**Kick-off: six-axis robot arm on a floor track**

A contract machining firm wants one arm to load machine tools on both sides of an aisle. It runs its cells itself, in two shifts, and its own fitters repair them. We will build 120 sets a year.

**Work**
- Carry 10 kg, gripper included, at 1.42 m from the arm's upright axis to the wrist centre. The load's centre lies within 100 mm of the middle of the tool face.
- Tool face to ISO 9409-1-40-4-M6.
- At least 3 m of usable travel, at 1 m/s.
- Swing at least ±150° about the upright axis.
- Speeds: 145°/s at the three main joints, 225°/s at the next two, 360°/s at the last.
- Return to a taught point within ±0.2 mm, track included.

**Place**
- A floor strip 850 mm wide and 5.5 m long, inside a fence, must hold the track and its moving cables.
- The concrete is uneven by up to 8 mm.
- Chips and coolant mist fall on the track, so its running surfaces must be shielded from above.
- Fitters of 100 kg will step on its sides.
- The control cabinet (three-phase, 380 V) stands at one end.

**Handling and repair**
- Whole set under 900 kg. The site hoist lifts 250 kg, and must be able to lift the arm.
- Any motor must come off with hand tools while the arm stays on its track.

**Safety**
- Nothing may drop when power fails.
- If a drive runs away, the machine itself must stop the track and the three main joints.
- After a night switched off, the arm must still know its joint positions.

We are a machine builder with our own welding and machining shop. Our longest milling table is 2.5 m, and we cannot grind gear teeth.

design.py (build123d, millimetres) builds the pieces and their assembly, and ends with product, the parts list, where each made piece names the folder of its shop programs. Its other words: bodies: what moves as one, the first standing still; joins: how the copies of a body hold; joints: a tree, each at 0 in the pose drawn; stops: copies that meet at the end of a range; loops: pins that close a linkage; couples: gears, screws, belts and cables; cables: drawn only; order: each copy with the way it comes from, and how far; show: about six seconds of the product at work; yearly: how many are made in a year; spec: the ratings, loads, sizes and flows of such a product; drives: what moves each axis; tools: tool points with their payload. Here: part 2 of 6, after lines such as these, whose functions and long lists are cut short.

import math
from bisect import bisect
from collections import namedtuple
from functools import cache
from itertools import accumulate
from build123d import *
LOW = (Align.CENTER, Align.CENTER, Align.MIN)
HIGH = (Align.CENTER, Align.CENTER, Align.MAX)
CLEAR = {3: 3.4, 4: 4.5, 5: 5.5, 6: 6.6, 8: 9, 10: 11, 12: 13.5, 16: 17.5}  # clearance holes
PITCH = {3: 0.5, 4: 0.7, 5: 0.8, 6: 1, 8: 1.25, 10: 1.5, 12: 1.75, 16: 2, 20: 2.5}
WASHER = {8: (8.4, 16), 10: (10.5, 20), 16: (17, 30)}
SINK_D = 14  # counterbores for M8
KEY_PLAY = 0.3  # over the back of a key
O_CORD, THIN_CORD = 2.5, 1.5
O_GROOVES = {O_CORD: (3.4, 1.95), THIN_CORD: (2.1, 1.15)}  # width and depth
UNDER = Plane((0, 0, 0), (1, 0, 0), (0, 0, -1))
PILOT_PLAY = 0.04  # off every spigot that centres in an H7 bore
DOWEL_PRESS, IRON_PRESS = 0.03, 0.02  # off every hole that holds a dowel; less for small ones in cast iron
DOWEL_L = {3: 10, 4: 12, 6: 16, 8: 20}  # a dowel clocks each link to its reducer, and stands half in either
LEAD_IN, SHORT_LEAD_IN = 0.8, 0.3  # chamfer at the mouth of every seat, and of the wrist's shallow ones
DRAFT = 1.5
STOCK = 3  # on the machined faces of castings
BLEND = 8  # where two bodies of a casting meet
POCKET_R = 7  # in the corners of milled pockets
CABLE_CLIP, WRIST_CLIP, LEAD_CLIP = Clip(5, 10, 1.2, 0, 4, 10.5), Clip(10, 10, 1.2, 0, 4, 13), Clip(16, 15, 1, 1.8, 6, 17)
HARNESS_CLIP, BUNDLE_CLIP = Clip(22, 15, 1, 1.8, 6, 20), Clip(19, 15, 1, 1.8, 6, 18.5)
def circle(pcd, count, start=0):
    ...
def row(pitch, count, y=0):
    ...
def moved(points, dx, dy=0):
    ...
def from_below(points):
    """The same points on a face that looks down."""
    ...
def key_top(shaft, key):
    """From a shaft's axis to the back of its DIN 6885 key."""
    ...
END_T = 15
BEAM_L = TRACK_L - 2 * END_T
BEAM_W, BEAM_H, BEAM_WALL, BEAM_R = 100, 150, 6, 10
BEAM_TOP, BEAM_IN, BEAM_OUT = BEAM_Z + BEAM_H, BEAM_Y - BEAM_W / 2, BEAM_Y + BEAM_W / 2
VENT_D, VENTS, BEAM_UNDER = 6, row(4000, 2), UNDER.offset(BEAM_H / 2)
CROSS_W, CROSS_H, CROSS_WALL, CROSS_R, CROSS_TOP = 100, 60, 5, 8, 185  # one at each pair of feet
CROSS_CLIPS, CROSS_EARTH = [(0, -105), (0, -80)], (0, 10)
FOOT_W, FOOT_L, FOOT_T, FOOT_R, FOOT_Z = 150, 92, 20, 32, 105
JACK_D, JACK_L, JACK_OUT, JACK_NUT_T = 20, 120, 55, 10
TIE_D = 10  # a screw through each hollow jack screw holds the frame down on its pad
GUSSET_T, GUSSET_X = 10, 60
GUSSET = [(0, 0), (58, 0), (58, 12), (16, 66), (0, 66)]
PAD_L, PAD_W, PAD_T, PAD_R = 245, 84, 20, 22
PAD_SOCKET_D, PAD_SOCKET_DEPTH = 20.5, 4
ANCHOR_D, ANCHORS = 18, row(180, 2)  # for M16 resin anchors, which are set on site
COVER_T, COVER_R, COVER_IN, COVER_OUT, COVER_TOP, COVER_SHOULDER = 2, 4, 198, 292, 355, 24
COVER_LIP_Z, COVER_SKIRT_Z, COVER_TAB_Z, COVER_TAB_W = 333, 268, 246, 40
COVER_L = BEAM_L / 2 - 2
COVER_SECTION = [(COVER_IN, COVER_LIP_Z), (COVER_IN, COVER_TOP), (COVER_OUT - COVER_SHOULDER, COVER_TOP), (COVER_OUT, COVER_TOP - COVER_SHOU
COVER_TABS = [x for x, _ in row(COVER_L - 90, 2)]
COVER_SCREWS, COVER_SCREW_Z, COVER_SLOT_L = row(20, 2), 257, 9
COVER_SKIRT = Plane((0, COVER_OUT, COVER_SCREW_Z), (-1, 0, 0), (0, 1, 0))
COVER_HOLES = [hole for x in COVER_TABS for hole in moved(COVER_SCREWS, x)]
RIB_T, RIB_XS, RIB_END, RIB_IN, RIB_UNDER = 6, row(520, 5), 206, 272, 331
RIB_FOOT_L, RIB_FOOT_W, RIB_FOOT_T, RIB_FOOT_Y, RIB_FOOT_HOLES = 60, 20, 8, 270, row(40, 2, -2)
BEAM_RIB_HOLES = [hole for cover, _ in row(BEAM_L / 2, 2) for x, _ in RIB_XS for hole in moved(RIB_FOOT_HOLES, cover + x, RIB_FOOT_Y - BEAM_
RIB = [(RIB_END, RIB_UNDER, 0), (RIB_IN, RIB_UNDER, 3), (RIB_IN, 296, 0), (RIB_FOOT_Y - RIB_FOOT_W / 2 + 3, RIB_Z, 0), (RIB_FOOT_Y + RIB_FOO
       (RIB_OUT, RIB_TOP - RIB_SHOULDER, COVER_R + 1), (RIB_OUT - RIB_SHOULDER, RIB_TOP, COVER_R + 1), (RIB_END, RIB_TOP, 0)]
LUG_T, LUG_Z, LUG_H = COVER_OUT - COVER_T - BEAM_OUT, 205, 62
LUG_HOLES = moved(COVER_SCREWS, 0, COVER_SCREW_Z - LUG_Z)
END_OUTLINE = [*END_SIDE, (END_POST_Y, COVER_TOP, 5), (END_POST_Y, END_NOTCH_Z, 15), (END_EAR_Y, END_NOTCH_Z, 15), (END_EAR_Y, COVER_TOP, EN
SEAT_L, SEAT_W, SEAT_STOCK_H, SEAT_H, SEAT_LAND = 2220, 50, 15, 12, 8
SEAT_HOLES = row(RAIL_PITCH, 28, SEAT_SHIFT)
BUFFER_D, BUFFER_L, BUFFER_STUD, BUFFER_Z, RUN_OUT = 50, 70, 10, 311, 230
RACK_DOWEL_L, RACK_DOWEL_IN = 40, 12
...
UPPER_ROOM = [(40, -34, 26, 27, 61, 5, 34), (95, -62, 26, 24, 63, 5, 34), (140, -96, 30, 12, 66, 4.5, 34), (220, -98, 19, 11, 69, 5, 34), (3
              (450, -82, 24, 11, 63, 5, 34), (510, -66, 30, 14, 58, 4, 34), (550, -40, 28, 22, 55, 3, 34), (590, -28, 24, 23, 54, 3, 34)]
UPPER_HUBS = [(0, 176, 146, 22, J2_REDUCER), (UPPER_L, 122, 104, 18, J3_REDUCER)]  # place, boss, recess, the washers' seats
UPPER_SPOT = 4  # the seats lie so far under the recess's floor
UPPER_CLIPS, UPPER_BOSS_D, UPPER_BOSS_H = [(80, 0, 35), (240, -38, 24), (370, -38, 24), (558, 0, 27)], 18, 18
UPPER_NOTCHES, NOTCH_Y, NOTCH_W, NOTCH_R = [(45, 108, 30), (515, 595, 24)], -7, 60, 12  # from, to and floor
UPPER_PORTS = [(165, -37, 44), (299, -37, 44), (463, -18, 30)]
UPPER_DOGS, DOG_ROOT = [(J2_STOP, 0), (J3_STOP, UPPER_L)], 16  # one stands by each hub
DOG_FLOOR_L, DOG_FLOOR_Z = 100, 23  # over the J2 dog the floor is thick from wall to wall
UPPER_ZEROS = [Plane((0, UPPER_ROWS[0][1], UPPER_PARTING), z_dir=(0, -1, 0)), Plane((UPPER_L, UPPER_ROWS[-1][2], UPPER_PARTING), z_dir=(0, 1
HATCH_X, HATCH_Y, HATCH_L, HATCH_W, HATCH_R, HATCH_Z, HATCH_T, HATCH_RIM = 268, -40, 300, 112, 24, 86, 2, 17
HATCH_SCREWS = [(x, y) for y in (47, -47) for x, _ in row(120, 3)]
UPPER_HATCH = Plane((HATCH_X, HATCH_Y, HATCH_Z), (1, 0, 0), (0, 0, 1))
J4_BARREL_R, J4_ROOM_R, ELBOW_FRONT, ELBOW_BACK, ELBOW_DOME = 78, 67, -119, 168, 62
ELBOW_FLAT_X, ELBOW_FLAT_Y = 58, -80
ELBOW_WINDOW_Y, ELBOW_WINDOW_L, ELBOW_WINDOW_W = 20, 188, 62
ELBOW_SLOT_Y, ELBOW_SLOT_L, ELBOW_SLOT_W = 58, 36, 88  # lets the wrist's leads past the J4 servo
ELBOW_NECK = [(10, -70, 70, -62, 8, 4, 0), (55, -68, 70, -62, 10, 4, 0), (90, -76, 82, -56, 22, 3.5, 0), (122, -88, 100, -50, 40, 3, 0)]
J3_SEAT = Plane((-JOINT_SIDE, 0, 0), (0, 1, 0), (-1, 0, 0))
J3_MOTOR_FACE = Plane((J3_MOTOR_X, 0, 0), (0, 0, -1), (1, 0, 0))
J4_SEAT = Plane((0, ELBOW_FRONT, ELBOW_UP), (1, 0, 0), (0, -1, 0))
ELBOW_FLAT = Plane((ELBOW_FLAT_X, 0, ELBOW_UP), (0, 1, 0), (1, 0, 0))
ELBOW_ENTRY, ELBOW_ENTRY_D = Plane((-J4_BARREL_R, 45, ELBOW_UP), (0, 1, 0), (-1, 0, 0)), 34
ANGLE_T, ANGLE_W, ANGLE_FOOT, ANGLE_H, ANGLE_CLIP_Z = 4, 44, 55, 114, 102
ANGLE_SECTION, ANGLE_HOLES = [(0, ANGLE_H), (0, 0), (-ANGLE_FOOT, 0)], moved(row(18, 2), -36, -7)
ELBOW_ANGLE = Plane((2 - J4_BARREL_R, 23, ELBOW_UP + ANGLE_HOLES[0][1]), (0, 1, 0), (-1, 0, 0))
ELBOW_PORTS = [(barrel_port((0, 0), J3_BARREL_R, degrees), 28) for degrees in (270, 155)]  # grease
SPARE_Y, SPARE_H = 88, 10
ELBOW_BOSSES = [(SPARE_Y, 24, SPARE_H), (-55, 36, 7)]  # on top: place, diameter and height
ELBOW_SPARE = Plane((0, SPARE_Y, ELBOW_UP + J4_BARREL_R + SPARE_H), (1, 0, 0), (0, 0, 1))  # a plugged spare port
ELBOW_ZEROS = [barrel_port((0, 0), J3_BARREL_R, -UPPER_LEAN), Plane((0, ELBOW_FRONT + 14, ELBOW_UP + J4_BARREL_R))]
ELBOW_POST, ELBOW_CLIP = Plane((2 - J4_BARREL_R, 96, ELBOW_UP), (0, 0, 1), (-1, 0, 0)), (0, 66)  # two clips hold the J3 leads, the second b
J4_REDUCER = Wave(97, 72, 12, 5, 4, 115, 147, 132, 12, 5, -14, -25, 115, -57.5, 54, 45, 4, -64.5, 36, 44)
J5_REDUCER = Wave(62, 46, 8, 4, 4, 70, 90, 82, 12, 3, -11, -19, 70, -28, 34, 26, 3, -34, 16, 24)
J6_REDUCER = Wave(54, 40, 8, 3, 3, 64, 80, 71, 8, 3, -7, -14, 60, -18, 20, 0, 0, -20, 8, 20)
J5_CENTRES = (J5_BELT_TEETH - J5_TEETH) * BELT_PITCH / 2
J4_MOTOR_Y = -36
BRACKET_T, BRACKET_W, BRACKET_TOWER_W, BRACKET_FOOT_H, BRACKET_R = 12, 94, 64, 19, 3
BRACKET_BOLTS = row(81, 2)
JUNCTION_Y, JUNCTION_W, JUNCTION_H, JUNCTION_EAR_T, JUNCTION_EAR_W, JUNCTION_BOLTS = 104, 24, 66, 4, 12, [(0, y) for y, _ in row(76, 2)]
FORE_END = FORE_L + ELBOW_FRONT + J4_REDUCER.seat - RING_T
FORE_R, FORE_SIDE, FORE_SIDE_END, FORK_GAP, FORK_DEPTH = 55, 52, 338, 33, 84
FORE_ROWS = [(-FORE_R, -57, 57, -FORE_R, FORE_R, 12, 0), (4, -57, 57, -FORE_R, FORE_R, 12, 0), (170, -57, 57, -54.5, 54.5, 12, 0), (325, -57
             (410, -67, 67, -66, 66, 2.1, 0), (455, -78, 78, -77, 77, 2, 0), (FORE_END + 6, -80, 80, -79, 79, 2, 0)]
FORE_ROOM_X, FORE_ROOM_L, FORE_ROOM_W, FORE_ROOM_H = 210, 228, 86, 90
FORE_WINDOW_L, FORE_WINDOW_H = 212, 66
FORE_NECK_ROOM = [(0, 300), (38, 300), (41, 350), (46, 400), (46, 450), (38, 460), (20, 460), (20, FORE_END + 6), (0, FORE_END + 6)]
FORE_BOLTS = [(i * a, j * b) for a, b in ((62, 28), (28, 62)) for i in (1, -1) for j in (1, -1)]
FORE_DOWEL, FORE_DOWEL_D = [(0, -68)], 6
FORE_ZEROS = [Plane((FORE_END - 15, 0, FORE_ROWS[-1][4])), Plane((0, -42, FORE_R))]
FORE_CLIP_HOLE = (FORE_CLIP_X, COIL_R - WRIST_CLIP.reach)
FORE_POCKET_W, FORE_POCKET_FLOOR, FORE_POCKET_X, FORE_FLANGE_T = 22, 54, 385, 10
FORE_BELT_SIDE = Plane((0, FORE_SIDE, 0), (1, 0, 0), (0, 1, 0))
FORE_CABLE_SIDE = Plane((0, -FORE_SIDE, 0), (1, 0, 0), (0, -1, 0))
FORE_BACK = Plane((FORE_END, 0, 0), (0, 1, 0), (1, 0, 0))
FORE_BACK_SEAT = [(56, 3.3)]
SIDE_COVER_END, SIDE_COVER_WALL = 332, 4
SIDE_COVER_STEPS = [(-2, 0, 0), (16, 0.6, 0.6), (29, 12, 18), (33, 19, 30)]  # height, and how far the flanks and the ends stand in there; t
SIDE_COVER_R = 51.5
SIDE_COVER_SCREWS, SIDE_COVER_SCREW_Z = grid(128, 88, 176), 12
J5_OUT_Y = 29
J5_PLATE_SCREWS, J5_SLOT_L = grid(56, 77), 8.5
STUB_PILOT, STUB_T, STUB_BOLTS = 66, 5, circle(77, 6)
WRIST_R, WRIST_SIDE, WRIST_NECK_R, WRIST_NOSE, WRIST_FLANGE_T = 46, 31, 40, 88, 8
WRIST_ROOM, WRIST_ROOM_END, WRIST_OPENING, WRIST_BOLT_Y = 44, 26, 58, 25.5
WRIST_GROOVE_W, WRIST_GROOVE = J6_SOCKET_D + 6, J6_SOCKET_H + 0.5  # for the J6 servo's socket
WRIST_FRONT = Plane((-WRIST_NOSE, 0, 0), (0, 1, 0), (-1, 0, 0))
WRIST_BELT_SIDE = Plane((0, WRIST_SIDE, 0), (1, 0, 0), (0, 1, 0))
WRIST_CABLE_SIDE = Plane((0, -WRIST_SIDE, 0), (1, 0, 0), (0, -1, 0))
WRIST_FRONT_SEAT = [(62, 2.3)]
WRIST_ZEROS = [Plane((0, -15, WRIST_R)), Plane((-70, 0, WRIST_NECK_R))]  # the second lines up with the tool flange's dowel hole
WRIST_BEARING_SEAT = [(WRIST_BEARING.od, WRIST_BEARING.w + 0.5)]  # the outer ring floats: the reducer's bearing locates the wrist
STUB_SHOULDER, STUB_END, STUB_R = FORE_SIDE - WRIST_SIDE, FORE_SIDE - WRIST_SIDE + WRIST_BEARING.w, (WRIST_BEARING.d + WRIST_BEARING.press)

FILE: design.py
STUB = [(18, STUB_T - 1), (18, 1 - STUB_END), (19, -STUB_END), (WRIST_BEARING.d / 2 - 0.5, -STUB_END), (STUB_R, 0.5 - STUB_END),
        (STUB_R, -STUB_SHOULDER), (27, -STUB_SHOULDER), (27, 2 - STUB_SHOULDER), (STUB_PILOT / 2 - 1, 2 - STUB_SHOULDER), ((STUB_PILOT - PILOT_PLAY) / 2, 3 - STUB_SHOULDER),
        ((STUB_PILOT - PILOT_PLAY) / 2, 0), (43, 0), (43, STUB_T - 1), (42, STUB_T), (19, STUB_T)]
ADAPTER_T, ADAPTER_SPIGOT, J6_WEB = 10, 2, 2
J6_SERVO_BACK = ADAPTER_SPIGOT + ADAPTER_T - J6_REDUCER.seat  # from the servo's flange to the output face
ADAPTER = [(J6_SERVO.pilot / 2, -ADAPTER_SPIGOT), (30.5, -ADAPTER_SPIGOT), (31 - PILOT_PLAY / 2, -1.5), (31 - PILOT_PLAY / 2, 0), (WRIST_NECK_R, 0), (WRIST_NECK_R, ADAPTER_T), (J6_REDUCER.body / 2 + 0.5, ADAPTER_T),
           (J6_REDUCER.body / 2, ADAPTER_T - 0.5), (J6_REDUCER.body / 2, 5.5), (J6_SERVO.pilot / 2, 5.5)]
# ISO 9409-1-40-4-M6
TOOL_T, TOOL_BOLTS, TOOL_DOWEL, TOOL_SINK, TOOL_SINK_D = 10, circle(40, 4, 45), (0, -20), 4, 6
TOOL_PILOT_DEPTH = 6
TOOL_FLANGE = [(12.5, TOOL_T - 0.5), (12.5, TOOL_T - TOOL_PILOT_DEPTH), (0, TOOL_T - TOOL_PILOT_DEPTH), (0, -2.5), (9.7, -2.5), (10 - PILOT_PLAY / 2, -2.2), (10 - PILOT_PLAY / 2, 0),
               (27, 0), (27, 3.5), (25, 3.5), (25, TOOL_T - 0.5), (24.5, TOOL_T), (13, TOOL_T)]
J2_MOTOR_SWEEP, J3_MOTOR_SWEEP, TURRET_SPOT_D = 116, 80, 108  # faced round the motor seats and the centre gear's bearing


def out_bolts(reducer):
    return circle(reducer.out_pcd, reducer.out_count, 180 / reducer.out_count)


def out_dowel(reducer):
    return circle(reducer.out_pcd, 1)


def flange_bolts(reducer):
    return circle(reducer.pcd, reducer.count, 180 / reducer.count)


def hub_bolts(reducer):
    return circle(reducer.hub_pcd, 6)


def servo_bolts(servo):
    return circle(servo.pcd, 4, 45)


def dowel_depth(d):
    return DOWEL_L[d] / 2 + 0.5


# ================================================================ features
def level(z):
    return Plane.XY.offset(z)


def half(points):
    """Half a section through the z axis, from (radius, z) points."""
    return Face(Wire.make_polygon([(r, 0, z) for r, z in points]))


def drill(face, points, d, depth, start=0):
    """Holes into a face; start lifts their mouths off it."""
    with Locations(*[face.location * Pos(x, y, start) for x, y in points]):
        Cylinder(d / 2, depth + start, align=HIGH, mode=Mode.SUBTRACT)


def seat(face, steps, at=(0, 0), lead=LEAD_IN):
    """A stepped bore, (diameter, depth) from the widest, with a lead-in."""
    r = steps[0][0] / 2
    points = [(0, 0), (r + lead, 0), (r, -lead)]
    for (d, depth), (then, _) in zip(steps, [*steps[1:], (0, 0)]):
        points += [(d / 2, -depth), (then / 2, -depth)]
    place = face.location * Pos(*at)
    revolve(place * half(points), Axis(place), mode=Mode.SUBTRACT)


def face_off(face, width, length, at=(0, 0), height=15):
    """Takes the stock off above a face."""
    with Locations(face.location * Pos(*at)):
        Box(width, length, height, align=LOW, mode=Mode.SUBTRACT)


def deep(screw, engaged):
    """Depth of a blind tapped hole."""
    return math.ceil(engaged + 3 * PITCH[screw] + 0.5)


def ring(d0, d1, z0, z1):
    """Half the section of a plain ring."""
    return half([(d0 / 2, z0), (d1 / 2, z0), (d1 / 2, z1), (d0 / 2, z1)])


def groove_sides(bore, cord=O_CORD):
    """Inner and outer diameter of the groove for an O-ring."""
    return bore - 0.4, bore - 0.4 + 2 * O_GROOVES[cord][0]


def o_ring_groove(face, bore, cord=O_CORD):
    revolve(face.location * ring(*groove_sides(bore, cord), -O_GROOVES[cord][1], 0), Axis(face.location), mode=Mode.SUBTRACT)


def zero_holes(*faces):
    for face in faces:
        drill(face, [(0, 0)], ZERO_D, ZERO_DEPTH, 3)


def rounded_outline(corners):
    """A face from (x, y, radius) corners."""
    with BuildSketch() as outline:
        Polygon(*[c[:2] for c in corners], align=None)
        for x, y, r in corners:
            if r:
                fillet(outline.vertices().sort_by_distance((x, y, 0))[0], r)
    return outline.sketch


def folded(line, t, r):
    """The section of bent sheet that lies to the right of a line, with inside radius r."""
    ways = [(Vector(b) - Vector(a)).normalized() for a, b in zip(line, line[1:])]
    near, far = [], []
    for point, u, v in zip(line, [ways[0], *ways], [*ways, ways[-1]]):
        turn = u.cross(v).Z
        other = Vector(point) + (u + v).cross(Vector(0, 0, 1)) * (t / (1 + u.dot(v)))
        near.append((*point, 0 if abs(turn) < 1e-6 else r if turn > 0 else r + t))
        far.append((other.X, other.Y, 0 if abs(turn) < 1e-6 else r + t if turn > 0 else r))
    return rounded_outline(far + near[::-1])


def roof(face, reach, stock=STOCK, height=40):
    """All above a face and its drafted stock, which is thickest along the face's x axis."""
    rise = reach * math.tan(math.radians(DRAFT))
    ridge = Face(Wire.make_polygon([(-reach, -reach, stock), (-reach, 0, stock + rise), (-reach, reach, stock), (-reach, reach, height), (-reach, -reach, height)]))
    return face.location * Solid.extrude(ridge, (2 * reach, 0, 0))


def involute(teeth, pitch_r, module, backlash, pressure=20):
    """The face of a gear with a tooth on +x."""
    base, root, tip = pitch_r * math.cos(math.radians(pressure)), pitch_r - 1.25 * module, pitch_r + module
    unrolled = lambda r: math.tan(a := math.acos(min(base / r, 1))) - a
    flank = lambda r: math.pi / (2 * teeth) - backlash / (2 * pitch_r) + unrolled(pitch_r) - unrolled(r)
    foot = max(base, pitch_r - module)
    gap = math.pi / teeth
    side = [(root, (2 * flank(foot) + gap) / 3), *((r, flank(r)) for r in (foot, (foot + tip) / 2, tip))]
    edges = []
    for k in range(teeth):
        at = lambda r, a: (r * math.cos(2 * k * gap + a), r * math.sin(2 * k * gap + a))
        up, down = [at(r, -a) for r, a in side], [at(r, a) for r, a in side[::-1]]
        edges += [Edge.make_line(*up[:2]), Edge.make_three_point_arc(*up[1:]), Edge.make_three_point_arc(up[3], at(tip, 0), down[0]), Edge.make_three_point_arc(*down[:3]),
                  Edge.make_line(*down[2:]), Edge.make_line(down[3], at(root, 2 * gap - side[0][1]))]
    return Face(Wire(edges))


# ================================================================ lofted bodies
def section(x, y0, y1, z0, z1, n, mid, slope, side):
    """The outline across X at x: y0 to y1 wide at height mid, z0 to z1 high. n: 2 an ellipse, 3 full, 6 nearly square; (above, below) if they differ. Both halves lean in from mid by slope, the draft."""
    y, half, edges = (y0 + y1) / 2, (y1 - y0) / 2, []
    for high, power in zip((z1 - mid, z0 - mid), n if isinstance(n, tuple) else (n, n)):
        if abs(high) < 1e-6:
            edges.append(Edge.make_line((x, y1, mid), (x, y0, mid)))
            continue
        lean = min(slope * abs(high), 0.6 * half)
        turns = [k * math.pi / 400 for k in range(401)]
        rise = [abs(math.sin(t)) ** (2 / power) if 0 < k < 400 else 0 for k, t in enumerate(turns)]
        fine = [Vector(x, y + (half - lean * r) * math.copysign(abs(math.cos(t)) ** (2 / power), math.cos(t)), mid + high * r) for t, r in zip(turns, rise)]
        run = [0, *accumulate((b - a).length for a, b in zip(fine, fine[1:]))]
        spots = [(bisect(run, s := run[-1] * k / 12) - 1, s) for k in range(1, 12)]
        points = [fine[0], *(fine[i] + (fine[i + 1] - fine[i]) * ((s - run[i]) / (run[i + 1] - run[i])) for i, s in spots), fine[-1]]
        ways = [Vector(0, -lean, way * high).normalized() * (run[-1] / 12) for way in (1, -1)]
        edges.append(Edge.make_spline(points, ways, parameters=list(range(13)), scale=False))
    return Wire([edges[side < 0], Edge.make_line((x, y0, mid), (x, y1, mid))] if side else edges)


def rounded(s, depth, how):
    """Rows that close the end s over depth: a "dome", a barrel about "y" or "z" (which narrows at its tip, for draft), or "flat" with an edge of that radius."""
    x, y0, y1, z0, z1, n, mid = s
    y, out = (y0 + y1) / 2, []
    for f in (0.12, 0.2, 0.3, 0.4, 0.5, 0.6, 0.7, 0.8, 0.87, 0.93, 0.97, 0.99, 1):
        fy, fz = {"dome": (f, f), "y": (1, f), "z": (f, 1 - (1 - f) ** 4 * 1.3), "flat": (1, 1)}[how]
        edge = abs(depth) * (1 - f) * (how == "flat")
        out.append((x + depth * (1 - math.sqrt(1 - f * f)), y + (y0 - y) * fy + edge, y + (y1 - y) * fy - edge, mid + (z0 - mid) * fz + edge, mid + (z1 - mid) * fz - edge, n, mid))
    return out


def even(rows):
    """Rows at even steps, on curves that pass through the given ones and never overshoot them: a loft through uneven sections bulges."""
    flat = [(*r[:5], *(r[5] if isinstance(r[5], tuple) else (r[5], r[5])), r[6]) for r in rows]
    steps = [math.hypot(b[0] - a[0], max(abs(v - u) for u, v in zip(a[1:5], b[1:5]))) for a, b in zip(flat, flat[1:])]
    rates = [[(v - u) / h for u, v in zip(a, b)] for a, b, h in zip(flat, flat[1:], steps)]
    slopes = [rates[0], *([2 * p * q / (p + q) if p * q > 0 else 0 for p, q in zip(a, b)] for a, b in zip(rates, rates[1:])), rates[-1]]
    out, count = [], min(max(round(sum(steps) / 15), 20), 40)
    for i in range(count):
        s, k = i * sum(steps) / (count - 1), 0
        while k < len(steps) - 1 and s > steps[k]:
            s, k = s - steps[k], k + 1
        t, h = s / steps[k], steps[k]
        r = [(1 + 2 * t) * (1 - t) ** 2 * a + t * (1 - t) ** 2 * h * p + t * t * (3 - 2 * t) * b + t * t * (t - 1) * h * q for a, b, p, q in zip(flat[k], flat[k + 1], slopes[k], slopes[k + 1])]
        out.append((*r[:5], (r[5], r[6]), r[7]))
    return out


def laid(rows, wall, start, end, past):
    rows = [(*r[:5], r[5] if len(r) > 5 else 2.5, r[6] if len(r) > 6 else (r[3] + r[4]) / 2) for r in rows]
    if wall:
        slope = lambda k, i: (rows[min(k + 1, len(rows) - 1)][i] - rows[max(k - 1, 0)][i]) / (rows[min(k + 1, len(rows) - 1)][0] - rows[max(k - 1, 0)][0])
        rows = [(r[0], *(r[i] + wall * math.hypot(1, slope(k, i)) * (1 if i % 2 else -1) for i in range(1, 5)), *r[5:]) for k, r in enumerate(rows)]
    for way, how in ((1, start), (-1, end)):
        first, rest = (rows[0], rows[1:]) if way > 0 else (rows[-1], rows[-2::-1])
        first = (first[0] + way * (wall if how else -past * bool(wall)), *first[1:])
        rows = ((rounded(first, way * max(how[0] - wall, 1), how[1]) if how else [first]) + rest)[::way]
    return even(rows)


def body(rows, wall=0.0, start=None, end=None, side=0, past=1.0, draft=1.5, at=Plane.XY):
    """A smooth solid along X through rows (x, y0, y1, z0, z1, n, mid); n and mid may be left off; mid = z0 (a flat bottom) is for solid bodies with square or dome ends only.
    start, end: (depth, "dome", "y", "z" or "flat") closes that end inside the first or last x, round or with an edge radius, and the next row lies further in than depth; None cuts it square and leaves it open.
    With wall: the room inside, which runs past an open end. side: 1 or -1 gives only what lies above or below mid; a room then reaches 1 past it, so that a half shell is the one less the other. at: where X, Y and Z lie."""
    rows = [(*r[:6], r[6] - side * bool(wall)) for r in laid(rows, wall, start, end, past)]
    near = [(rows[max(k - 1, 0)], rows[min(k + 1, len(rows) - 1)]) for k in range(len(rows))]
    steep = [min(math.hypot(1, max(abs(b[1] - a[1]), abs(b[2] - a[2])) / (b[0] - a[0])), 4) for a, b in near]
    return Solid.make_loft([at * section(*r, math.tan(math.radians(draft)) * s, side) for r, s in zip(rows, steep)])


# ================================================================ track
def make_beam():
    with BuildPart() as beam:
        with BuildSketch(Plane.YZ):
            RectangleRounded(BEAM_W, BEAM_H, BEAM_R)
            RectangleRounded(BEAM_W - 2 * BEAM_WALL, BEAM_H - 2 * BEAM_WALL, BEAM_R - BEAM_WALL, mode=Mode.SUBTRACT)
        extrude(amount=BEAM_L / 2, both=True)
        drill(BEAM_UNDER, VENTS, VENT_D, BEAM_WALL)
        drill(level(BEAM_H / 2), BEAM_RIB_HOLES, 6, BEAM_WALL)
    return beam.part


def make_cross_member():
    with BuildPart() as member:
        with BuildSketch(Plane.XZ):
            RectangleRounded(CROSS_W, CROSS_H, CROSS_R)
            RectangleRounded(CROSS_W - 2 * CROSS_WALL, CROSS_H - 2 * CROSS_WALL, CROSS_R - CROSS_WALL, mode=Mode.SUBTRACT)
        extrude(amount=BEAM_IN, both=True)
        drill(level(CROSS_H / 2), CROSS_HOLES, 5, CROSS_WALL)
        drill(level(CROSS_H / 2), CROSS_CLIPS, CABLE_CLIP.screw, CROSS_WALL)
    return member.part


def make_end_plate():
    with BuildPart() as plate:
        extrude(rounded_outline(END_OUTLINE), END_T, (0, 0, 1))
        drill(level(END_T), BUFFERS, BUFFER_STUD, END_T)
    return plate.part


def make_rail_seat():
    with BuildPart() as strip:
        Box(SEAT_L, SEAT_W, SEAT_STOCK_H, align=LOW)
        face_off(level(SEAT_H), SEAT_L, SEAT_W, (0, -SEAT_LAND))
        drill(level(SEAT_H), SEAT_HOLES, 8, SEAT_H)
    return strip.part


def rack_ledge(side):
    with BuildPart() as ledge:
        with Locations((0, 0, -LEDGE_T)):
            Box(LEDGE_L, LEDGE_W, LEDGE_T + LEDGE_SHOULDER, align=LOW)
        face_off(Plane.XY, LEDGE_L, LEDGE_W, (0, LEDGE_BACK + LEDGE_W / 2))
        drill(Plane.XY, on_ledge(LEDGE_HOLES, side), 8, LEDGE_T)
        drill(Plane.XY, on_ledge(LEDGE_DOWELS, side), 8 - DOWEL_PRESS, RACK_DOWEL_IN + 1)
        drill(Plane.XY, on_ledge(LEDGE_SWITCHES, side), 12, LEDGE_T, LEDGE_SHOULDER)
        drill(level(LEDGE_SHOULDER), on_ledge(LEDGE_HOODS, side), 5, deep(5, 8))
    return ledge.part


def make_rack_ledge():
    return rack_ledge(1)


def make_left_rack_ledge():
    return rack_ledge(-1)


def make_foot_plate():
    with BuildPart() as foot:
        extrude(rounded_outline([(-FOOT_W / 2, 0, 0), (FOOT_W / 2, 0, 0), (FOOT_W / 2, FOOT_L, FOOT_R), (-FOOT_W / 2, FOOT_L, FOOT_R)]), FOOT_T, (0, 0, 1))
        drill(level(FOOT_T), [(0, JACK_OUT)], JACK_D, FOOT_T)
    return foot.part


def make_gusset():
    with BuildPart() as gusset:
        with BuildSketch():
            Polygon(*GUSSET, align=None)
        extrude(amount=GUSSET_T)
    return gusset.part


def make_floor_pad():
    with BuildPart() as pad:
        with BuildSketch():
            RectangleRounded(PAD_L, PAD_W, PAD_R)
        extrude(amount=PAD_T)
        drill(level(PAD_T), ANCHORS, ANCHOR_D, PAD_T)
        drill(level(PAD_T), [(0, 0)], PAD_SOCKET_D, PAD_SOCKET_DEPTH)
        drill(level(PAD_T), [(0, 0)], TIE_D, PAD_T)
    return pad.part


def make_cover_lug():
    with BuildPart() as lug:
        with BuildSketch():
            Rectangle(COVER_TAB_W, LUG_H, align=(Align.CENTER, Align.MIN))
        extrude(amount=LUG_T)
        drill(level(LUG_T), LUG_HOLES, 6, LUG_T)
    return lug.part


def make_rail_cover():
    with BuildPart() as cover:
        extrude(Plane.YZ * folded(COVER_SECTION, COVER_T, COVER_R), COVER_L / 2, both=True)
        with Locations(*[(x, COVER_OUT - COVER_T / 2, COVER_TAB_Z) for x in COVER_TABS]):
            Box(COVER_TAB_W, COVER_T, COVER_SKIRT_Z - COVER_TAB_Z, align=LOW)
        with BuildSketch(COVER_SKIRT):
            with Locations(*COVER_HOLES):
                SlotOverall(COVER_SLOT_L, CLEAR[6], rotation=90)
        extrude(amount=-COVER_T, mode=Mode.SUBTRACT)
    return cover.part


def make_rack_hood():
    with BuildPart() as hood:
        extrude(Plane.YZ * folded(HOOD_SECTION, HOOD_T, HOOD_R), HOOD_L / 2, both=True)
        with Locations((SWITCH_XS[2] - HOOD_XS[1], HOOD_BACK, HOOD_FOOT)):
            Box(*HOOD_NOTCH, mode=Mode.SUBTRACT)
        drill(level(HOOD_FOOT), HOOD_HOLES, CLEAR[5], HOOD_T)
    return hood.part


def make_cover_rib():
    with BuildPart() as rib:
        extrude(rounded_outline(RIB), RIB_T, (0, 0, 1))
    return rib.part


def make_rib_foot():
    with BuildPart() as foot:
        Box(RIB_FOOT_L, RIB_FOOT_W, RIB_FOOT_T, align=LOW)
        drill(level(RIB_FOOT_T), RIB_FOOT_HOLES, CLEAR[6], RIB_FOOT_T)
    return foot.part


def make_striker():
    with BuildPart() as striker:
        Box(STRIKER_L, STRIKER_W, STRIKER_T, align=HIGH)
        drill(Plane.XY, STRIKER_HOLES, 8, STRIKER_T)
    return striker.part


def make_chain_tray():
    with BuildPart() as tray:
        extrude(Plane.YZ * folded(TRAY_SECTION, TRAY_T, TRAY_R), TRAY_L / 2, both=True)
        drill(level(TRAY_T), TRAY_HOLES, CLEAR[5], TRAY_T)
    return tray.part


def make_carriage_plate():
    with BuildPart() as plate:
        with BuildSketch(level(-SKIM)):
            RectangleRounded(CARRIAGE_L, CARRIAGE_W, CARRIAGE_R)
        extrude(amount=CARRIAGE_T + 2 * SKIM)
        face_off(level(CARRIAGE_T), CARRIAGE_L, DECK_W)
        for y, _ in row(CARRIAGE_W - BLOCK_SEAT_W, 2):
            face_off(UNDER, CARRIAGE_L, BLOCK_SEAT_W, (0, y))
        drill(DECK_FACE, BLOCK_BOLTS + STRIKER_BOLTS, SINK_D, BLOCK_SINK, SKIM)
        for d, points in [(NOSE_HOLE_D, [(DRIVE_X, DRIVE_Y)]), (CLEAR[8], BLOCK_BOLTS + STRIKER_BOLTS), (OIL_HOLE_D, OIL_HOLES), *DECK_THREADS.items()]:
            drill(DECK_FACE, points, d, CARRIAGE_T + SKIM)
        drill(DECK_FACE, DECK_DOWELS, BASE_DOWEL_D - DOWEL_PRESS, BASE_DOWEL_IN + 0.5)
    return plate.part


def make_drive_plate():
    with BuildPart() as plate:
        with BuildSketch():
            RectangleRounded(DRIVE_PLATE_L, DRIVE_PLATE_W, DRIVE_PLATE_R)
            with Locations(*DRIVE_SLOTS):
                SlotOverall(DRIVE_SLOT_L, CLEAR[10], rotation=90, mode=Mode.SUBTRACT)
        extrude(amount=DRIVE_PLATE_T)
        seat(level(DRIVE_PLATE_T), [(GEARBOX_PILOT, DRIVE_PLATE_T)])
        drill(UNDER, GEARBOX_HOLES, CLEAR[8], DRIVE_PLATE_T)
        drill(UNDER, GEARBOX_HOLES, SINK_D, GEARBOX_SINK)
    return plate.part


def make_push_block():
    with BuildPart() as block:
        Box(PUSH_L, PUSH_W, PUSH_H, align=LOW)
        drill(level(PUSH_H), PUSH_HOLES, CLEAR[6], PUSH_H)
        drill(PUSH_FACE, [(0, 0)], 8, PUSH_W)
    return block.part


def turned(profile):
    with BuildPart() as piece:
        revolve(half(profile), Axis.Z)
    return piece.part


def turned_round(corners):
    with BuildPart() as piece:
        revolve(Plane.XZ * rounded_outline(corners), Axis.Z)
    return piece.part


def make_pinion_spacer():
    return turned(SPACER)


def make_end_washer():
    return turned(END_WASHER)


def make_tow_web():
    with BuildPart() as web:
        extrude(Plane.XZ * folded(TOW_SECTION, TOW_T, TOW_R), TOW_W / 2, both=True)
        drill(level(DECK + TOW_T), TOW_FOOT_HOLES, CLEAR[8], TOW_T)
        drill(level(SHELF_Z), TOW_SHELF_HOLES, 6, TOW_T)
    return web.part


def make_tow_cheek():
    with BuildPart() as cheek:
        extrude(rounded_outline(CHEEK), CHEEK_T, (0, 0, 1))
    return cheek.part


# ================================================================ arm castings
ALONG_Z = Plane((0, 0, 0), (0, 0, 1), (1, 0, 0))  # rows that rise along z, parted at x = 0

def joint_barrel(reducer, r, stop, stops):
    """The barrel of J2 or J3 as cast, from the reducer's seat toward -z, with the lugs of its buffers; and its grease room."""
    slope = math.tan(math.radians(DRAFT))
    back, room, floor = -reducer.back - STOCK, reducer.pilot / 2 - STOCK, CYCLOID_WALL - reducer.back
    face_r = reducer.servo.pcd / 2 + 16 if r > 100 else r - 2
    outside = half([(0, STOCK), (r, STOCK), (r + slope * JOINT_SIDE, -JOINT_SIDE), (r - 1, -JOINT_SIDE - 4), (face_r, back), (0, back)])
    inside = half([(0, STOCK), (room, STOCK), (room - 1.5, floor + 5), (room - 6, floor), (0, floor)])
    front, tip, top = stop.dog / 2 + stop.l - STOP_STOCK, stop.r + stop.d / 2 + STOP_RIM, stop.z + stop.d / 2
    lug = [(stop.heel[0], front), (tip, front), (tip, front + STOP_STOCK + stop.tip), stop.heel]
    inner = round(math.sqrt((r + STOP_BULGE) ** 2 - front ** 2)) + STOCK
    with BuildPart() as barrel:
        for at in stops:
            with BuildPart():
                extrude(level(top) * rounded_outline([(*corner, LUG_R) for corner in by_dog(*at, lug)][::-at[1]]), -top - JOINT_SIDE, taper=-DRAFT)
                with BuildSketch(level(-BLEND)):  # room for the reducer's flange
                    Polygon(*by_dog(*at, [(0, 0), (inner, 0), (inner, 2 * r), (0, 2 * r)])[::-at[1]], align=None)
                extrude(amount=top + BLEND, taper=-DRAFT, mode=Mode.SUBTRACT)
        revolve(outside, Axis.Z)
    return barrel.part, Solid.revolve(inside, 360, Axis.Z)


def stop_seats(seat_face, stop, stops):
    """Mills and taps a barrel's lugs for their buffers."""
    near, far, begin, end, floor = buffer_room(stop)
    for at, lug in zip(stops, buffer_seats(stop, stops)):
        room = rounded_outline([(*corner, POCKET_R) for corner in by_dog(*at, [(near, begin), (far, begin), (far, end), (near, end)])])
        extrude(seat_face.offset(floor) * room, stop.d + 2 * STOP_BULGE, seat_face.z_dir, mode=Mode.SUBTRACT)
        drill(Plane(seat_face.location * lug.location), [(0, 0)], STOP_STUD, deep(STOP_STUD, STOP_STUD_L))


def joint_seats(reducer, seat_face, motor_face):
    """Machines a barrel for its reducer, seal and servo."""
    servo = reducer.servo
    seat(seat_face, [(reducer.pilot, reducer.depth + 1)])
    drill(seat_face, flange_bolts(reducer), reducer.screw, deep(reducer.screw, 15))
    seat(motor_face, motor_seat(reducer))
    drill(motor_face, servo_bolts(servo), servo.screw, deep(servo.screw, 13))


def motor_seat(reducer):
    return [(reducer.servo.pilot, 6), (reducer.seal, SEAL_IN + SEAL_W), (reducer.sleeve + 8, CYCLOID_WALL + 1)]


@cache
def base_as_cast():
    with BuildPart() as base:
        with BuildSketch(level(-STOCK)):
            RectangleRounded(BASE_W + 2, BASE_W + 2, BASE_R)
        extrude(amount=BASE_PLATE_T + STOCK, taper=2)
        fillet(base.edges().group_by(Axis.Z)[-1], 4)
        revolve(half(BASE_CONE), Axis.Z)
        with BuildPart(mode=Mode.PRIVATE) as box:  # the connector box at the back
            with BuildSketch(level(-STOCK)):
                with Locations((0, BASE_BOX_Y + 5.5 - 65)):
                    RectangleRounded(BASE_BOX_W + 8, 130, 11)
            extrude(amount=BASE_BOX_H + STOCK, taper=1.2)
            fillet(box.edges().group_by(Axis.Z)[-1], 6)
        add(box.part)
        with BuildSketch(level(J1_LUG_TOP)):  # the lugs of the J1 stop
            with Locations(*row(2 * J1_LUG_X + J1_LUG_T - STOP_STOCK, 2, BASE_BOX_Y - 2 - J1_LUG_W / 2)):
                RectangleRounded(J1_LUG_T + STOP_STOCK, J1_LUG_W, LUG_R)
        extrude(amount=BASE_BOX_H - 8 - J1_LUG_TOP, taper=-DRAFT)
        fillet(base.edges().group_by(Axis.Z)[-1], 4)
    return base.part


@cache
def base_room():
    with BuildPart() as room:
        revolve(half(BASE_ROOM), Axis.Z)
        Cylinder(BASE_PASSAGE_D / 2, BASE_H + STOCK, align=LOW)
        with BuildSketch(BASE_BACK.offset(8)):
            RectangleRounded(BASE_WINDOW_W, BASE_WINDOW_H, 10)
        extrude(amount=-120)
        with BuildSketch(BASE_BACK.offset(-BASE_BOX_WALL)):
            RectangleRounded(BASE_BOX_W - 2 * BASE_BOX_WALL, BASE_WINDOW_H, 10)
        extrude(amount=-90)
        with Locations(*[(x, y, BASE_BOSS_FACE.origin.Z - 2) for x, y in BASE_CLIPS + BASE_EARTHS]):
            Cone(BASE_BOSS_D / 2, BASE_BOSS_D / 2 + 1, 6, align=LOW, mode=Mode.SUBTRACT)
    return room.part


def make_base():
    with BuildPart() as base:
        add(base_as_cast())
        add(base_room(), mode=Mode.SUBTRACT)
        face_off(UNDER, 500, 500)
        drill(BASE_TOP, [(0, 0)], J1_CASE_D, 0, 2 * STOCK)
        face_off(BASE_BACK, 240, 220)
        seat(BASE_TOP, BASE_SEAT)
        o_ring_groove(BASE_TOP, BASE_O_RING)
        o_ring_groove(BASE_TUBE_SEAT, TUBE_O_RING)
        drill(BASE_SCREW_SEAT, J1_CARRIER_BOLTS, CLEAR[12], BASE_H - BASE_SCREW_SEAT.origin.Z)
        drill(BASE_SCREW_SEAT, J1_CARRIER_BOLTS, BASE_SINK_D, 0, 8)
        drill(BASE_TOP, J1_CARRIER_DOWEL, J1_DOWEL - IRON_PRESS, dowel_depth(J1_DOWEL))
        drill(BASE_BOSS_FACE, from_below(BASE_CLIPS + BASE_EARTHS), BASE_SINK_D, 0, 3)
        drill(BASE_BOSS_FACE, from_below(BASE_CLIPS), 6, deep(6, POST_STUD))
        drill(BASE_BOSS_FACE, from_below(BASE_EARTHS), 5, deep(5, 10))
        with BuildSketch(BASE_STOP_FLOOR):  # between the lugs, open to the back
            with Locations((0, POCKET_R)):
                Rectangle(2 * J1_LUG_X, J1_BUFFER_D + 2 * POCKET_R)
            with Locations(*row(2 * (J1_LUG_X - POCKET_R), 2, -J1_BUFFER_D / 2)):
                Circle(POCKET_R)
        extrude(amount=SLIDER_TOP, mode=Mode.SUBTRACT)
        drill(BASE_ROD_FACE, [(0, 0)], J1_ROD_D, J1_ROD_L + 2 * STOCK)
        drill(level(J1_LUG_TOP), J1_ROD_SCREWS, 8, SLIDER_SHOULDER)
        drill(BASE_GREASE, [(0, 0)], GREASE_D, GREASE_DROP)
        o_ring_groove(BASE_GREASE, GREASE_O_RING)
        drill(BASE_PORT, [(0, 0)], GREASE_D, BASE_PORT_DEPTH)
        drill(BASE_PORT, [(0, 0)], 10, BASE_PORT_THREAD, 3)
        zero_holes(BASE_ZERO)
        drill(level(BASE_BOLT_Z), BASE_BOLTS, CLEAR[16], BASE_BOLT_Z)
        drill(level(BASE_BOLT_Z), BASE_BOLTS, BASE_SPOT_D, 0, 6)
        drill(UNDER, [BASE_HOLE], BASE_DOWEL_D, BASE_DOWEL_DEPTH)
        for width, depth, taper in ((BASE_SLOT_W, BASE_DOWEL_DEPTH, 0), (BASE_SLOT_W + 2 * LEAD_IN, LEAD_IN, 45)):  # the slot and its lead-in
            with BuildSketch(UNDER):
                with Locations(BASE_SLOT):
                    SlotCenterToCenter(BASE_SLOT_TRAVEL, width, rotation=BASE_SLOT_TURN)
            extrude(amount=-depth, taper=taper, mode=Mode.SUBTRACT)
        drill(BASE_BACK, PANEL_SCREWS, 5, deep(5, 9))
    return base.part


@cache
def turret_as_cast():
    barrel, grease_room = joint_barrel(J2_REDUCER, J2_BARREL_R, J2_STOP, J2_STOPS)
    with BuildPart() as bulge:  # under the J1 servo
        add(body(TURRET_BULGE, at=ALONG_Z))
        add(roof(Plane(TURRET_PAD.origin, (0, 1, 0), (0, 0, 1)), 75, 2), mode=Mode.SUBTRACT)
    with BuildPart() as turret:
        revolve(half([(0, -12), (J1_CASE_D / 2, -12), (J1_CASE_D / 2, TURRET_H - 10), (J1_CASE_D / 2 - 2, TURRET_H - 5), (J1_CASE_D / 2 - 8, TURRET_H + 4), (0, TURRET_H + 4)]), Axis.Z)
        add(roof(Plane((0, 0, TURRET_H - 3), (0, 1, 0), (0, 0, 1)), 130, 0), mode=Mode.SUBTRACT)
        add(bulge.part)
        add(body(TURRET_NECK, at=ALONG_Z))
        fillet(turret.edges(Select.NEW), BLEND)
        add(roof(Plane((0, 0, 0), (0, 1, 0), (0, 0, -1)), 170, 1), mode=Mode.SUBTRACT)
        extrude(Plane.YZ * rounded_outline(J1_DOG), J1_DOG_W / 2, both=True, taper=DRAFT)
        add(J2_SEAT.location * barrel)
        add(J2_SEAT.location * grease_room, mode=Mode.SUBTRACT)
    return turret.part


@cache
def turret_room():
    r = TURRET_ROOM_D / 2
    with BuildPart() as room:  # for the centre gear
        revolve(half([(0, -8), (r, -8), (r, TURRET_ROOM_H - 4), (r - 4, TURRET_ROOM_H), (33, TURRET_ROOM_H), (33, TURRET_H + 2), (0, TURRET_H + 2)]), Axis.Z)
    return room.part


def make_turret():
    with BuildPart() as turret:
        add(turret_as_cast())
        add(turret_room(), mode=Mode.SUBTRACT)
        drill(UNDER, [(0, 0)], TURRET_UNDER_D, 0, 15)
        face_off(UNDER, 400, 200, (0, -100))
        face_off(UNDER.offset(J1_DOG_DROP), 400, 400)
        face_off(TURRET_PAD, 150, 146)
        drill(J2_SEAT, [(0, 0)], 2 * J2_BARREL_R + 2, 0, 10)
        drill(J2_MOTOR_FACE, [(0, 0)], 2 * J2_MOTOR_SWEEP, 0, 10)
        seat(UNDER, TURRET_PILOT)
        drill(TURRET_BEARING_FACE, [(0, 0)], TURRET_SPOT_D, 0, 2)
        seat(TURRET_BEARING_FACE, TURRET_BEARING)
        seat(TURRET_SEAL_FACE, TURRET_SEAL)
        seat(TURRET_PAD, TURRET_MOTOR_SEAT)
        o_ring_groove(TURRET_PAD, SERVO_O_RING)
        drill(TURRET_PAD, servo_bolts(MAIN_SERVO), 8, deep(8, 13))
        drill(UNDER, J1_CASE_BOLTS, 8, deep(8, 14))
        drill(UNDER, from_below(J1_CASE_DOWEL), J1_DOWEL - IRON_PRESS, dowel_depth(J1_DOWEL))
        joint_seats(J2_REDUCER, J2_SEAT, J2_MOTOR_FACE)
        stop_seats(J2_SEAT, J2_STOP, J2_STOPS)
        for face, points, spot_d, screw, engaged in ((level(TURRET_SPOT_Z), TURRET_CLIPS, POST_SPOT_D, 6, POST_STUD), (level(TURRET_SPOT_Z), TURRET_EYES, EYE_SPOT_D, EYE_THREAD, EYE_L),
                                                     (BARREL_EYE, [(0, 0)], EYE_SPOT_D, EYE_THREAD, EYE_L)):
            drill(face, points, spot_d, 0, 6)
            drill(face, points, screw, deep(screw, engaged))
        zero_holes(*TURRET_ZEROS)
        for port, depth in TURRET_PORTS:
            drill(port, [(0, 0)], 10, depth, 3)
    return turret.part


def stop_dogs():
    with BuildPart() as dogs:
        for stop, x in UPPER_DOGS:
            tip = stop.z - stop.d / 2 - CYCLOID_OUT
            with BuildPart() as dog:
                with BuildSketch(Plane((x, 0, tip))):
                    with PolarLocations(stop.r, 1, stop.turn):
                        RectangleRounded(stop.d + STOP_RIM, stop.dog, LUG_R)
                extrude(amount=DOG_ROOT - tip, taper=-DRAFT)
                fillet(dog.edges().group_by(Axis.Z)[0], 3)
    return dogs.part


@cache
def upper_arm_as_cast():
    with BuildPart() as arm:
        add(body(UPPER_ROWS, start=(110, "z"), end=(80, "z")))
        with BuildPart(mode=Mode.PRIVATE) as pad:  # the raised frame of the hatch
            with BuildSketch(UPPER_HATCH.offset(-45)):
                RectangleRounded(HATCH_L + 4, HATCH_W + 4, HATCH_R + 2)
            extrude(amount=45 + STOCK, taper=2)
        add(pad.part)
        fillet(arm.edges(Select.NEW), BLEND)
        for x, boss, recess, floor, _ in UPPER_HUBS:
            with Locations((x, 0, -STOCK)):
                Cone(boss / 2, boss / 2 + 3, 20, align=LOW)
        add(stop_dogs())
        fillet(arm.edges(Select.NEW), 3)
    return arm.part


@cache
def upper_arm_room():
    with BuildPart() as room:
        add(body(UPPER_ROOM))
        with BuildSketch(Plane((J2_STOP.r, 0, DOG_FLOOR_Z))):
            Rectangle(DOG_FLOOR_L, 240)
        extrude(amount=-DOG_FLOOR_Z, taper=-45, mode=Mode.SUBTRACT)
        for x, boss, recess, floor, _ in UPPER_HUBS:
            with Locations((x, 0, floor + UPPER_SPOT)):
                Cone(recess / 2, recess / 2 + 2, 50, align=LOW)
        for x, y, d in UPPER_PORTS:
            with Locations((x, y, 0)):
                Cylinder(d / 2, 25, align=LOW)
        with BuildSketch(UPPER_HATCH.offset(STOCK)):
            RectangleRounded(HATCH_L - 2 * HATCH_RIM, HATCH_W - 2 * HATCH_RIM, 12)
        extrude(amount=-40)
        for begin, end, floor in UPPER_NOTCHES:
            with BuildSketch(Plane(((begin + end) / 2, NOTCH_Y, floor))):
                RectangleRounded(end - begin, NOTCH_W, NOTCH_R)
            extrude(amount=48, taper=-2)
        for x, y, z in UPPER_CLIPS:
            with BuildSketch(Plane((x, y - HARNESS_CLIP.reach / 2, z))):
                SlotCenterToCenter(HARNESS_CLIP.reach, UPPER_BOSS_D, rotation=90)
            extrude(amount=-UPPER_BOSS_H, taper=-6, mode=Mode.SUBTRACT)
    return room.part


def make_upper_arm():
    with BuildPart() as arm:
        add(upper_arm_as_cast())
        add(upper_arm_room(), mode=Mode.SUBTRACT)
        face_off(UPPER_HATCH, 400, 200)
        drill(UPPER_HATCH, HATCH_SCREWS, 5, deep(5, 8))
        for clip in UPPER_CLIPS:
            drill(Plane(clip), [(0, -HARNESS_CLIP.reach)], 6, deep(6, 10))
        for x, boss, recess, floor, reducer in UPPER_HUBS:
            drill(UNDER, [(x, 0)], boss + 2 * STOCK, 0, STOCK)
            seat(UNDER, [(reducer.spigot, 5)], (x, 0))
            bolt_face = level(floor).shift_origin((x, 0, floor))
            drill(bolt_face, out_bolts(reducer), WASHER[reducer.out_screw][1] + 2, 0, UPPER_SPOT + 2)
            drill(bolt_face, out_bolts(reducer), CLEAR[reducer.out_screw], floor)
            drill(UNDER, moved(out_dowel(reducer), x), reducer.dowel - DOWEL_PRESS, dowel_depth(reducer.dowel))
        zero_holes(*UPPER_ZEROS)
    return arm.part


def domed(r, start, end, rise):
    """A drum along z with an elliptical end."""
    with BuildPart() as drum:
        with BuildSketch(Plane.XZ):
            with BuildLine():
                Polyline((0, end), (0, start), (r, start), (r, end - rise))
                EllipticalCenterArc((0, end - rise), r, rise, start_angle=0, arc_size=90)
            make_face()
        revolve(axis=Axis.Z)
    return drum.part


J4_BACKWARD = Plane((0, 0, ELBOW_UP), (0, 0, -1), (0, 1, 0))


@cache
def elbow_as_cast():
    barrel, grease_room = joint_barrel(J3_REDUCER, J3_BARREL_R, J3_STOP, J3_STOPS)
    with BuildPart() as elbow:
        add(J4_BACKWARD.location * domed(J4_BARREL_R, ELBOW_FRONT - 8, ELBOW_BACK, ELBOW_DOME))
        add(roof(Plane(J4_SEAT.origin, (0, 0, 1), (0, -1, 0)), 85, 2), mode=Mode.SUBTRACT)
        with BuildSketch(level(ELBOW_UP)):  # the flat for the J4 servo, with its stock
            Polygon((ELBOW_FLAT_X + 2, ELBOW_FLAT_Y + 2), (ELBOW_FLAT_X + 30, ELBOW_FLAT_Y + 1), (ELBOW_FLAT_X + 30, ELBOW_BACK), (ELBOW_FLAT_X + 2, ELBOW_BACK), align=None)
        extrude(amount=J4_BARREL_R, both=True, mode=Mode.SUBTRACT)
        add(body(ELBOW_NECK, at=ALONG_Z))
        fillet(elbow.edges(Select.NEW), BLEND)
        for y, d, h in ELBOW_BOSSES:
            place = Pos(0, y, ELBOW_UP + J4_BARREL_R)
            revolve(place * half([(0, -5), (d / 2 + 2, -5), (d / 2, h - 2), (d / 2 - 2, h - 0.5), (0, h)]), Axis(place))
        add(J3_SEAT.location * barrel)
        add(J3_SEAT.location * grease_room, mode=Mode.SUBTRACT)
    return elbow.part


def elbow_window():
    with BuildSketch() as window:
        with Locations((ELBOW_WINDOW_Y, 0)):
            RectangleRounded(ELBOW_WINDOW_L, ELBOW_WINDOW_W, 10)
        with Locations((ELBOW_SLOT_Y, 0)):
            RectangleRounded(ELBOW_SLOT_L, ELBOW_SLOT_W, 6)
    return window.sketch


@cache
def elbow_room():
    wall = J4_BARREL_R - J4_ROOM_R
    with BuildPart() as room:
        add(J4_BACKWARD.location * domed(J4_ROOM_R, ELBOW_FRONT + 32, ELBOW_BACK - wall, ELBOW_DOME - wall))
        face_off(ELBOW_FLAT.offset(-wall), 400, 200, height=40)
        with Locations(J4_SEAT.offset(8)):
            Cylinder(J4_REDUCER.body / 2 - STOCK, 45, align=HIGH)
        extrude(ELBOW_FLAT.offset(4) * elbow_window(), -25)
    return room.part


def make_elbow():
    with BuildPart() as elbow:
        add(elbow_as_cast())
        add(elbow_room(), mode=Mode.SUBTRACT)
        face_off(J4_SEAT, 170, 170)
        face_off(ELBOW_FLAT, 300, 170, (ELBOW_FLAT_Y + 150, 0), 30)
        drill(J3_SEAT, [(0, 0)], 2 * J3_BARREL_R + 10, 0, 10)
        drill(J3_MOTOR_FACE, [(0, 0)], 2 * J3_MOTOR_SWEEP, 0, 30)
        joint_seats(J3_REDUCER, J3_SEAT, J3_MOTOR_FACE)
        seat(J4_SEAT, [(J4_REDUCER.body, 34)])
        drill(J4_SEAT, flange_bolts(J4_REDUCER), 5, deep(5, 14))
        drill(ELBOW_FLAT, [(J4_MOTOR_Y - BRACKET_T / 2, y) for y, _ in BRACKET_BOLTS], 5, 16)
        drill(ELBOW_FLAT, moved(JUNCTION_BOLTS, JUNCTION_Y), 4, 13)
        drill(ELBOW_ENTRY, [(0, 0)], ELBOW_ENTRY_D, 16, 2)
        drill(ELBOW_POST, [(0, 0)], POST_SPOT_D, 0, 3)
        drill(ELBOW_POST, [(0, 0)], 6, 12)
        drill(J3_MOTOR_FACE, [ELBOW_CLIP], LEAD_CLIP.screw, deep(LEAD_CLIP.screw, 8))
        stop_seats(J3_SEAT, J3_STOP, J3_STOPS)
        face_off(ELBOW_ANGLE, ANGLE_FOOT + 2, ANGLE_W, (-ANGLE_FOOT / 2, ANGLE_HOLES[0][1]), 3)
        drill(ELBOW_ANGLE, ANGLE_HOLES, 6, 12)
        zero_holes(*ELBOW_ZEROS)
        drill(ELBOW_SPARE, [(0, 0)], 10, SPARE_H + 14, 2)
        for port, depth in ELBOW_PORTS:
            drill(port, [(0, 0)], 10, depth, 3)
    return elbow.part


@cache
def forearm_as_cast():
    with BuildPart() as arm:
        add(body(FORE_ROWS, start=(FORE_R, "y")))
        add(roof(FORE_BACK, 85, 2), mode=Mode.SUBTRACT)
    return arm.part


@cache
def forearm_room():
    with BuildPart() as room:
        with Locations((FORE_ROOM_X, 0, 0)):
            Box(FORE_ROOM_L, FORE_ROOM_W, FORE_ROOM_H)
        fillet(room.edges(), 8)
        with BuildSketch(Plane.XZ):
            with Locations((FORE_ROOM_X, 0)):
                RectangleRounded(FORE_WINDOW_L, FORE_WINDOW_H, 6)
        extrude(amount=FORE_SIDE + 8, both=True)
        revolve(Plane.YZ.location * half(FORE_NECK_ROOM), Axis.X)
    return room.part


@cache
def fork_gap():
    with BuildPart() as gap:
        with BuildSketch():
            with Locations((FORK_DEPTH - 75, 0)):
                RectangleRounded(150, 2 * FORK_GAP, 5)
        extrude(amount=FORE_R + 3, both=True)
        Cylinder(STUB_PILOT / 2 - STOCK, 2 * FORE_SIDE + 16, rotation=(90, 0, 0))
    return gap.part


FORE_POCKET_FACES = [Plane((0, FORE_POCKET_FLOOR * y, FORE_POCKET_FLOOR * z), (1, 0, 0), (0, y, z)) for y, z in ((1, 0), (-1, 0), (0, 1), (0, -1))]
FORE_POCKETS = [((FORE_POCKET_X + FORE_END - FORE_FLANGE_T) / 2, y) for y in (FORE_BOLTS[0][1], -FORE_BOLTS[0][1])]
FORE_POCKET_L = FORE_END - FORE_FLANGE_T - FORE_POCKET_X
J5_SEAT = [(J5_REDUCER.flange + 2, FORE_SIDE - J5_OUT_Y + J5_REDUCER.top), (J5_REDUCER.nose, FORE_SIDE - FORK_GAP + 1)]
STUB_SEAT = [(STUB_PILOT, FORE_SIDE - FORK_GAP + 1)]


def make_forearm():
    with BuildPart() as arm:
        add(forearm_as_cast())
        add(forearm_room(), mode=Mode.SUBTRACT)
        add(fork_gap(), mode=Mode.SUBTRACT)
        face_off(FORE_BACK, 170, 170)
        for side in (FORE_BELT_SIDE, FORE_CABLE_SIDE):
            face_off(side, 500, 130, (FORE_SIDE_END - 250, 0))
            drill(side, SIDE_COVER_SCREWS, 4, deep(4, 8))
        seat(FORE_BELT_SIDE, J5_SEAT)
        drill(FORE_BELT_SIDE, flange_bolts(J5_REDUCER), 3, FORE_SIDE - FORK_GAP)
        drill(FORE_BELT_SIDE, [(J5_CENTRES + x, y) for x, y in J5_PLATE_SCREWS], 4, 12)
        seat(FORE_CABLE_SIDE, STUB_SEAT)
        drill(FORE_CABLE_SIDE, STUB_BOLTS, 4, deep(4, 9))
        drill(FORE_CABLE_SIDE, [FORE_CLIP_HOLE], WRIST_CLIP.screw, deep(WRIST_CLIP.screw, 8))
        seat(FORE_BACK, FORE_BACK_SEAT)
        drill(FORE_BACK, FORE_DOWEL, FORE_DOWEL_D, dowel_depth(FORE_DOWEL_D))
        zero_holes(*FORE_ZEROS)
        with BuildSketch(*FORE_POCKET_FACES):  # pockets for the screws to the ring
            with Locations(*FORE_POCKETS):
                RectangleRounded(FORE_POCKET_L, FORE_POCKET_W, 4.5)
        extrude(amount=30, mode=Mode.SUBTRACT)
        drill(FORE_BACK, FORE_BOLTS, CLEAR[6], FORE_FLANGE_T)
    return arm.part

def side_cover_shell(wall):
    """The cover's outside, or with wall its inside."""
    with BuildPart() as shell:
        for k, (z, flank, end) in enumerate(SIDE_COVER_STEPS):
            r = SIDE_COVER_R - flank - wall * (1, 1, 0.75, 0.5)[k]
            nose, tail = flank + wall - SIDE_COVER_R, SIDE_COVER_END - end - wall
            with BuildSketch(level(z - wall * (0.1, 0.35, 0.8, 1)[k])):
                add(rounded_outline([(nose, -r, r - 0.5), (tail, -r, 0.5 * r), (tail, r, 0.5 * r), (nose, r, r - 0.5)]))
        loft(ruled=True)
    return shell.part


@cache
def side_cover_room():
    with BuildPart() as room:
        add(side_cover_shell(SIDE_COVER_WALL))
        with Locations(*[(x, y, -3) for x, y in SIDE_COVER_SCREWS]):
            Cone(6, 7, SIDE_COVER_STEPS[-1][0], align=LOW, mode=Mode.SUBTRACT)
    return room.part


def make_side_cover():
    with BuildPart() as cover:
        add(side_cover_shell(0))
        add(side_cover_room(), mode=Mode.SUBTRACT)
        face_off(UNDER, 800, 200)
        drill(level(SIDE_COVER_SCREW_Z), SIDE_COVER_SCREWS, CLEAR[4], SIDE_COVER_SCREW_Z)
        drill(level(SIDE_COVER_SCREW_Z), SIDE_COVER_SCREWS, 8, 0, 20)
    return cover.part


@cache
def wrist_body_as_cast():
    side, behind_flange = WRIST_SIDE + 6, roof(Plane((WRIST_FLANGE_T - WRIST_NOSE, 0, 0), (0, 1, 0), (1, 0, 0)), 50, 1, 140)
    with BuildPart() as wrist:
        revolve(WRIST_FRONT.location * half([(0, 8), (WRIST_NECK_R, 8), (WRIST_NECK_R, -WRIST_NOSE), (0, -WRIST_NOSE)]), Axis.X)
        add(roof(WRIST_FRONT, 45, 2), mode=Mode.SUBTRACT)
        revolve(Plane.XZ.location * half([(0, -side), (WRIST_R - 1, -side), (WRIST_R, 0), (WRIST_R - 1, side), (0, side)]), Axis.Y)
        for face in (WRIST_BELT_SIDE, WRIST_CABLE_SIDE):
            add(roof(face, 90, 0.6) & behind_flange, mode=Mode.SUBTRACT)
    return wrist.part


@cache
def wrist_room():
    with BuildPart() as room:  # for the J6 servo
        with BuildSketch(WRIST_FRONT.offset(6)):
            RectangleRounded(WRIST_ROOM, WRIST_ROOM, 4)
        extrude(amount=-6 - WRIST_NOSE - WRIST_ROOM_END)
        with BuildSketch(WRIST_FRONT.offset(6)):
            with Locations((-WRIST_GROOVE, 0)):
                RectangleRounded(WRIST_ROOM, WRIST_GROOVE_W, 3)
        extrude(amount=-6 - WRIST_NOSE)
        with Locations(WRIST_CABLE_SIDE.offset(4)):
            Cylinder(WRIST_OPENING / 2, 4 + WRIST_SIDE + WRIST_ROOM / 2, align=HIGH)
    return room.part


def make_wrist_body():
    with BuildPart() as wrist:
        add(wrist_body_as_cast())
        add(wrist_room(), mode=Mode.SUBTRACT)
        face_off(WRIST_FRONT, 100, 100)
        for side in (WRIST_BELT_SIDE, WRIST_CABLE_SIDE):
            face_off(side, 200, 100, (WRIST_FLANGE_T - WRIST_NOSE + 100, 0))
        seat(WRIST_FRONT, WRIST_FRONT_SEAT)
        drill(WRIST_FRONT, flange_bolts(J6_REDUCER), 3, deep(3, 8))
        seat(WRIST_CABLE_SIDE, WRIST_BEARING_SEAT)
        seat(WRIST_BELT_SIDE, [(J5_REDUCER.out, WRIST_SIDE - J5_OUT_Y)], lead=SHORT_LEAD_IN)
        drill(WRIST_BELT_SIDE, out_dowel(J5_REDUCER), J5_REDUCER.dowel - DOWEL_PRESS, 10)
        zero_holes(*WRIST_ZEROS)
        drill(WRIST_BELT_SIDE, out_bolts(J5_REDUCER), CLEAR[4], 10)
        drill(WRIST_BELT_SIDE.offset(WRIST_BOLT_Y - WRIST_SIDE), out_bolts(J5_REDUCER), 8, 5)
    return wrist.part


# ================================================================ the arm's turned, milled and sheet pieces
def keyway(bore, key, z0, z1):
    """Cuts a bore with its keyway on +x."""
    with Locations((0, 0, z0)):
        Cylinder(bore / 2, z1 - z0, align=LOW, mode=Mode.SUBTRACT)
        Box(key_top(bore, key) + KEY_PLAY, key, z1 - z0, align=(Align.MIN, Align.CENTER, Align.MIN), mode=Mode.SUBTRACT)
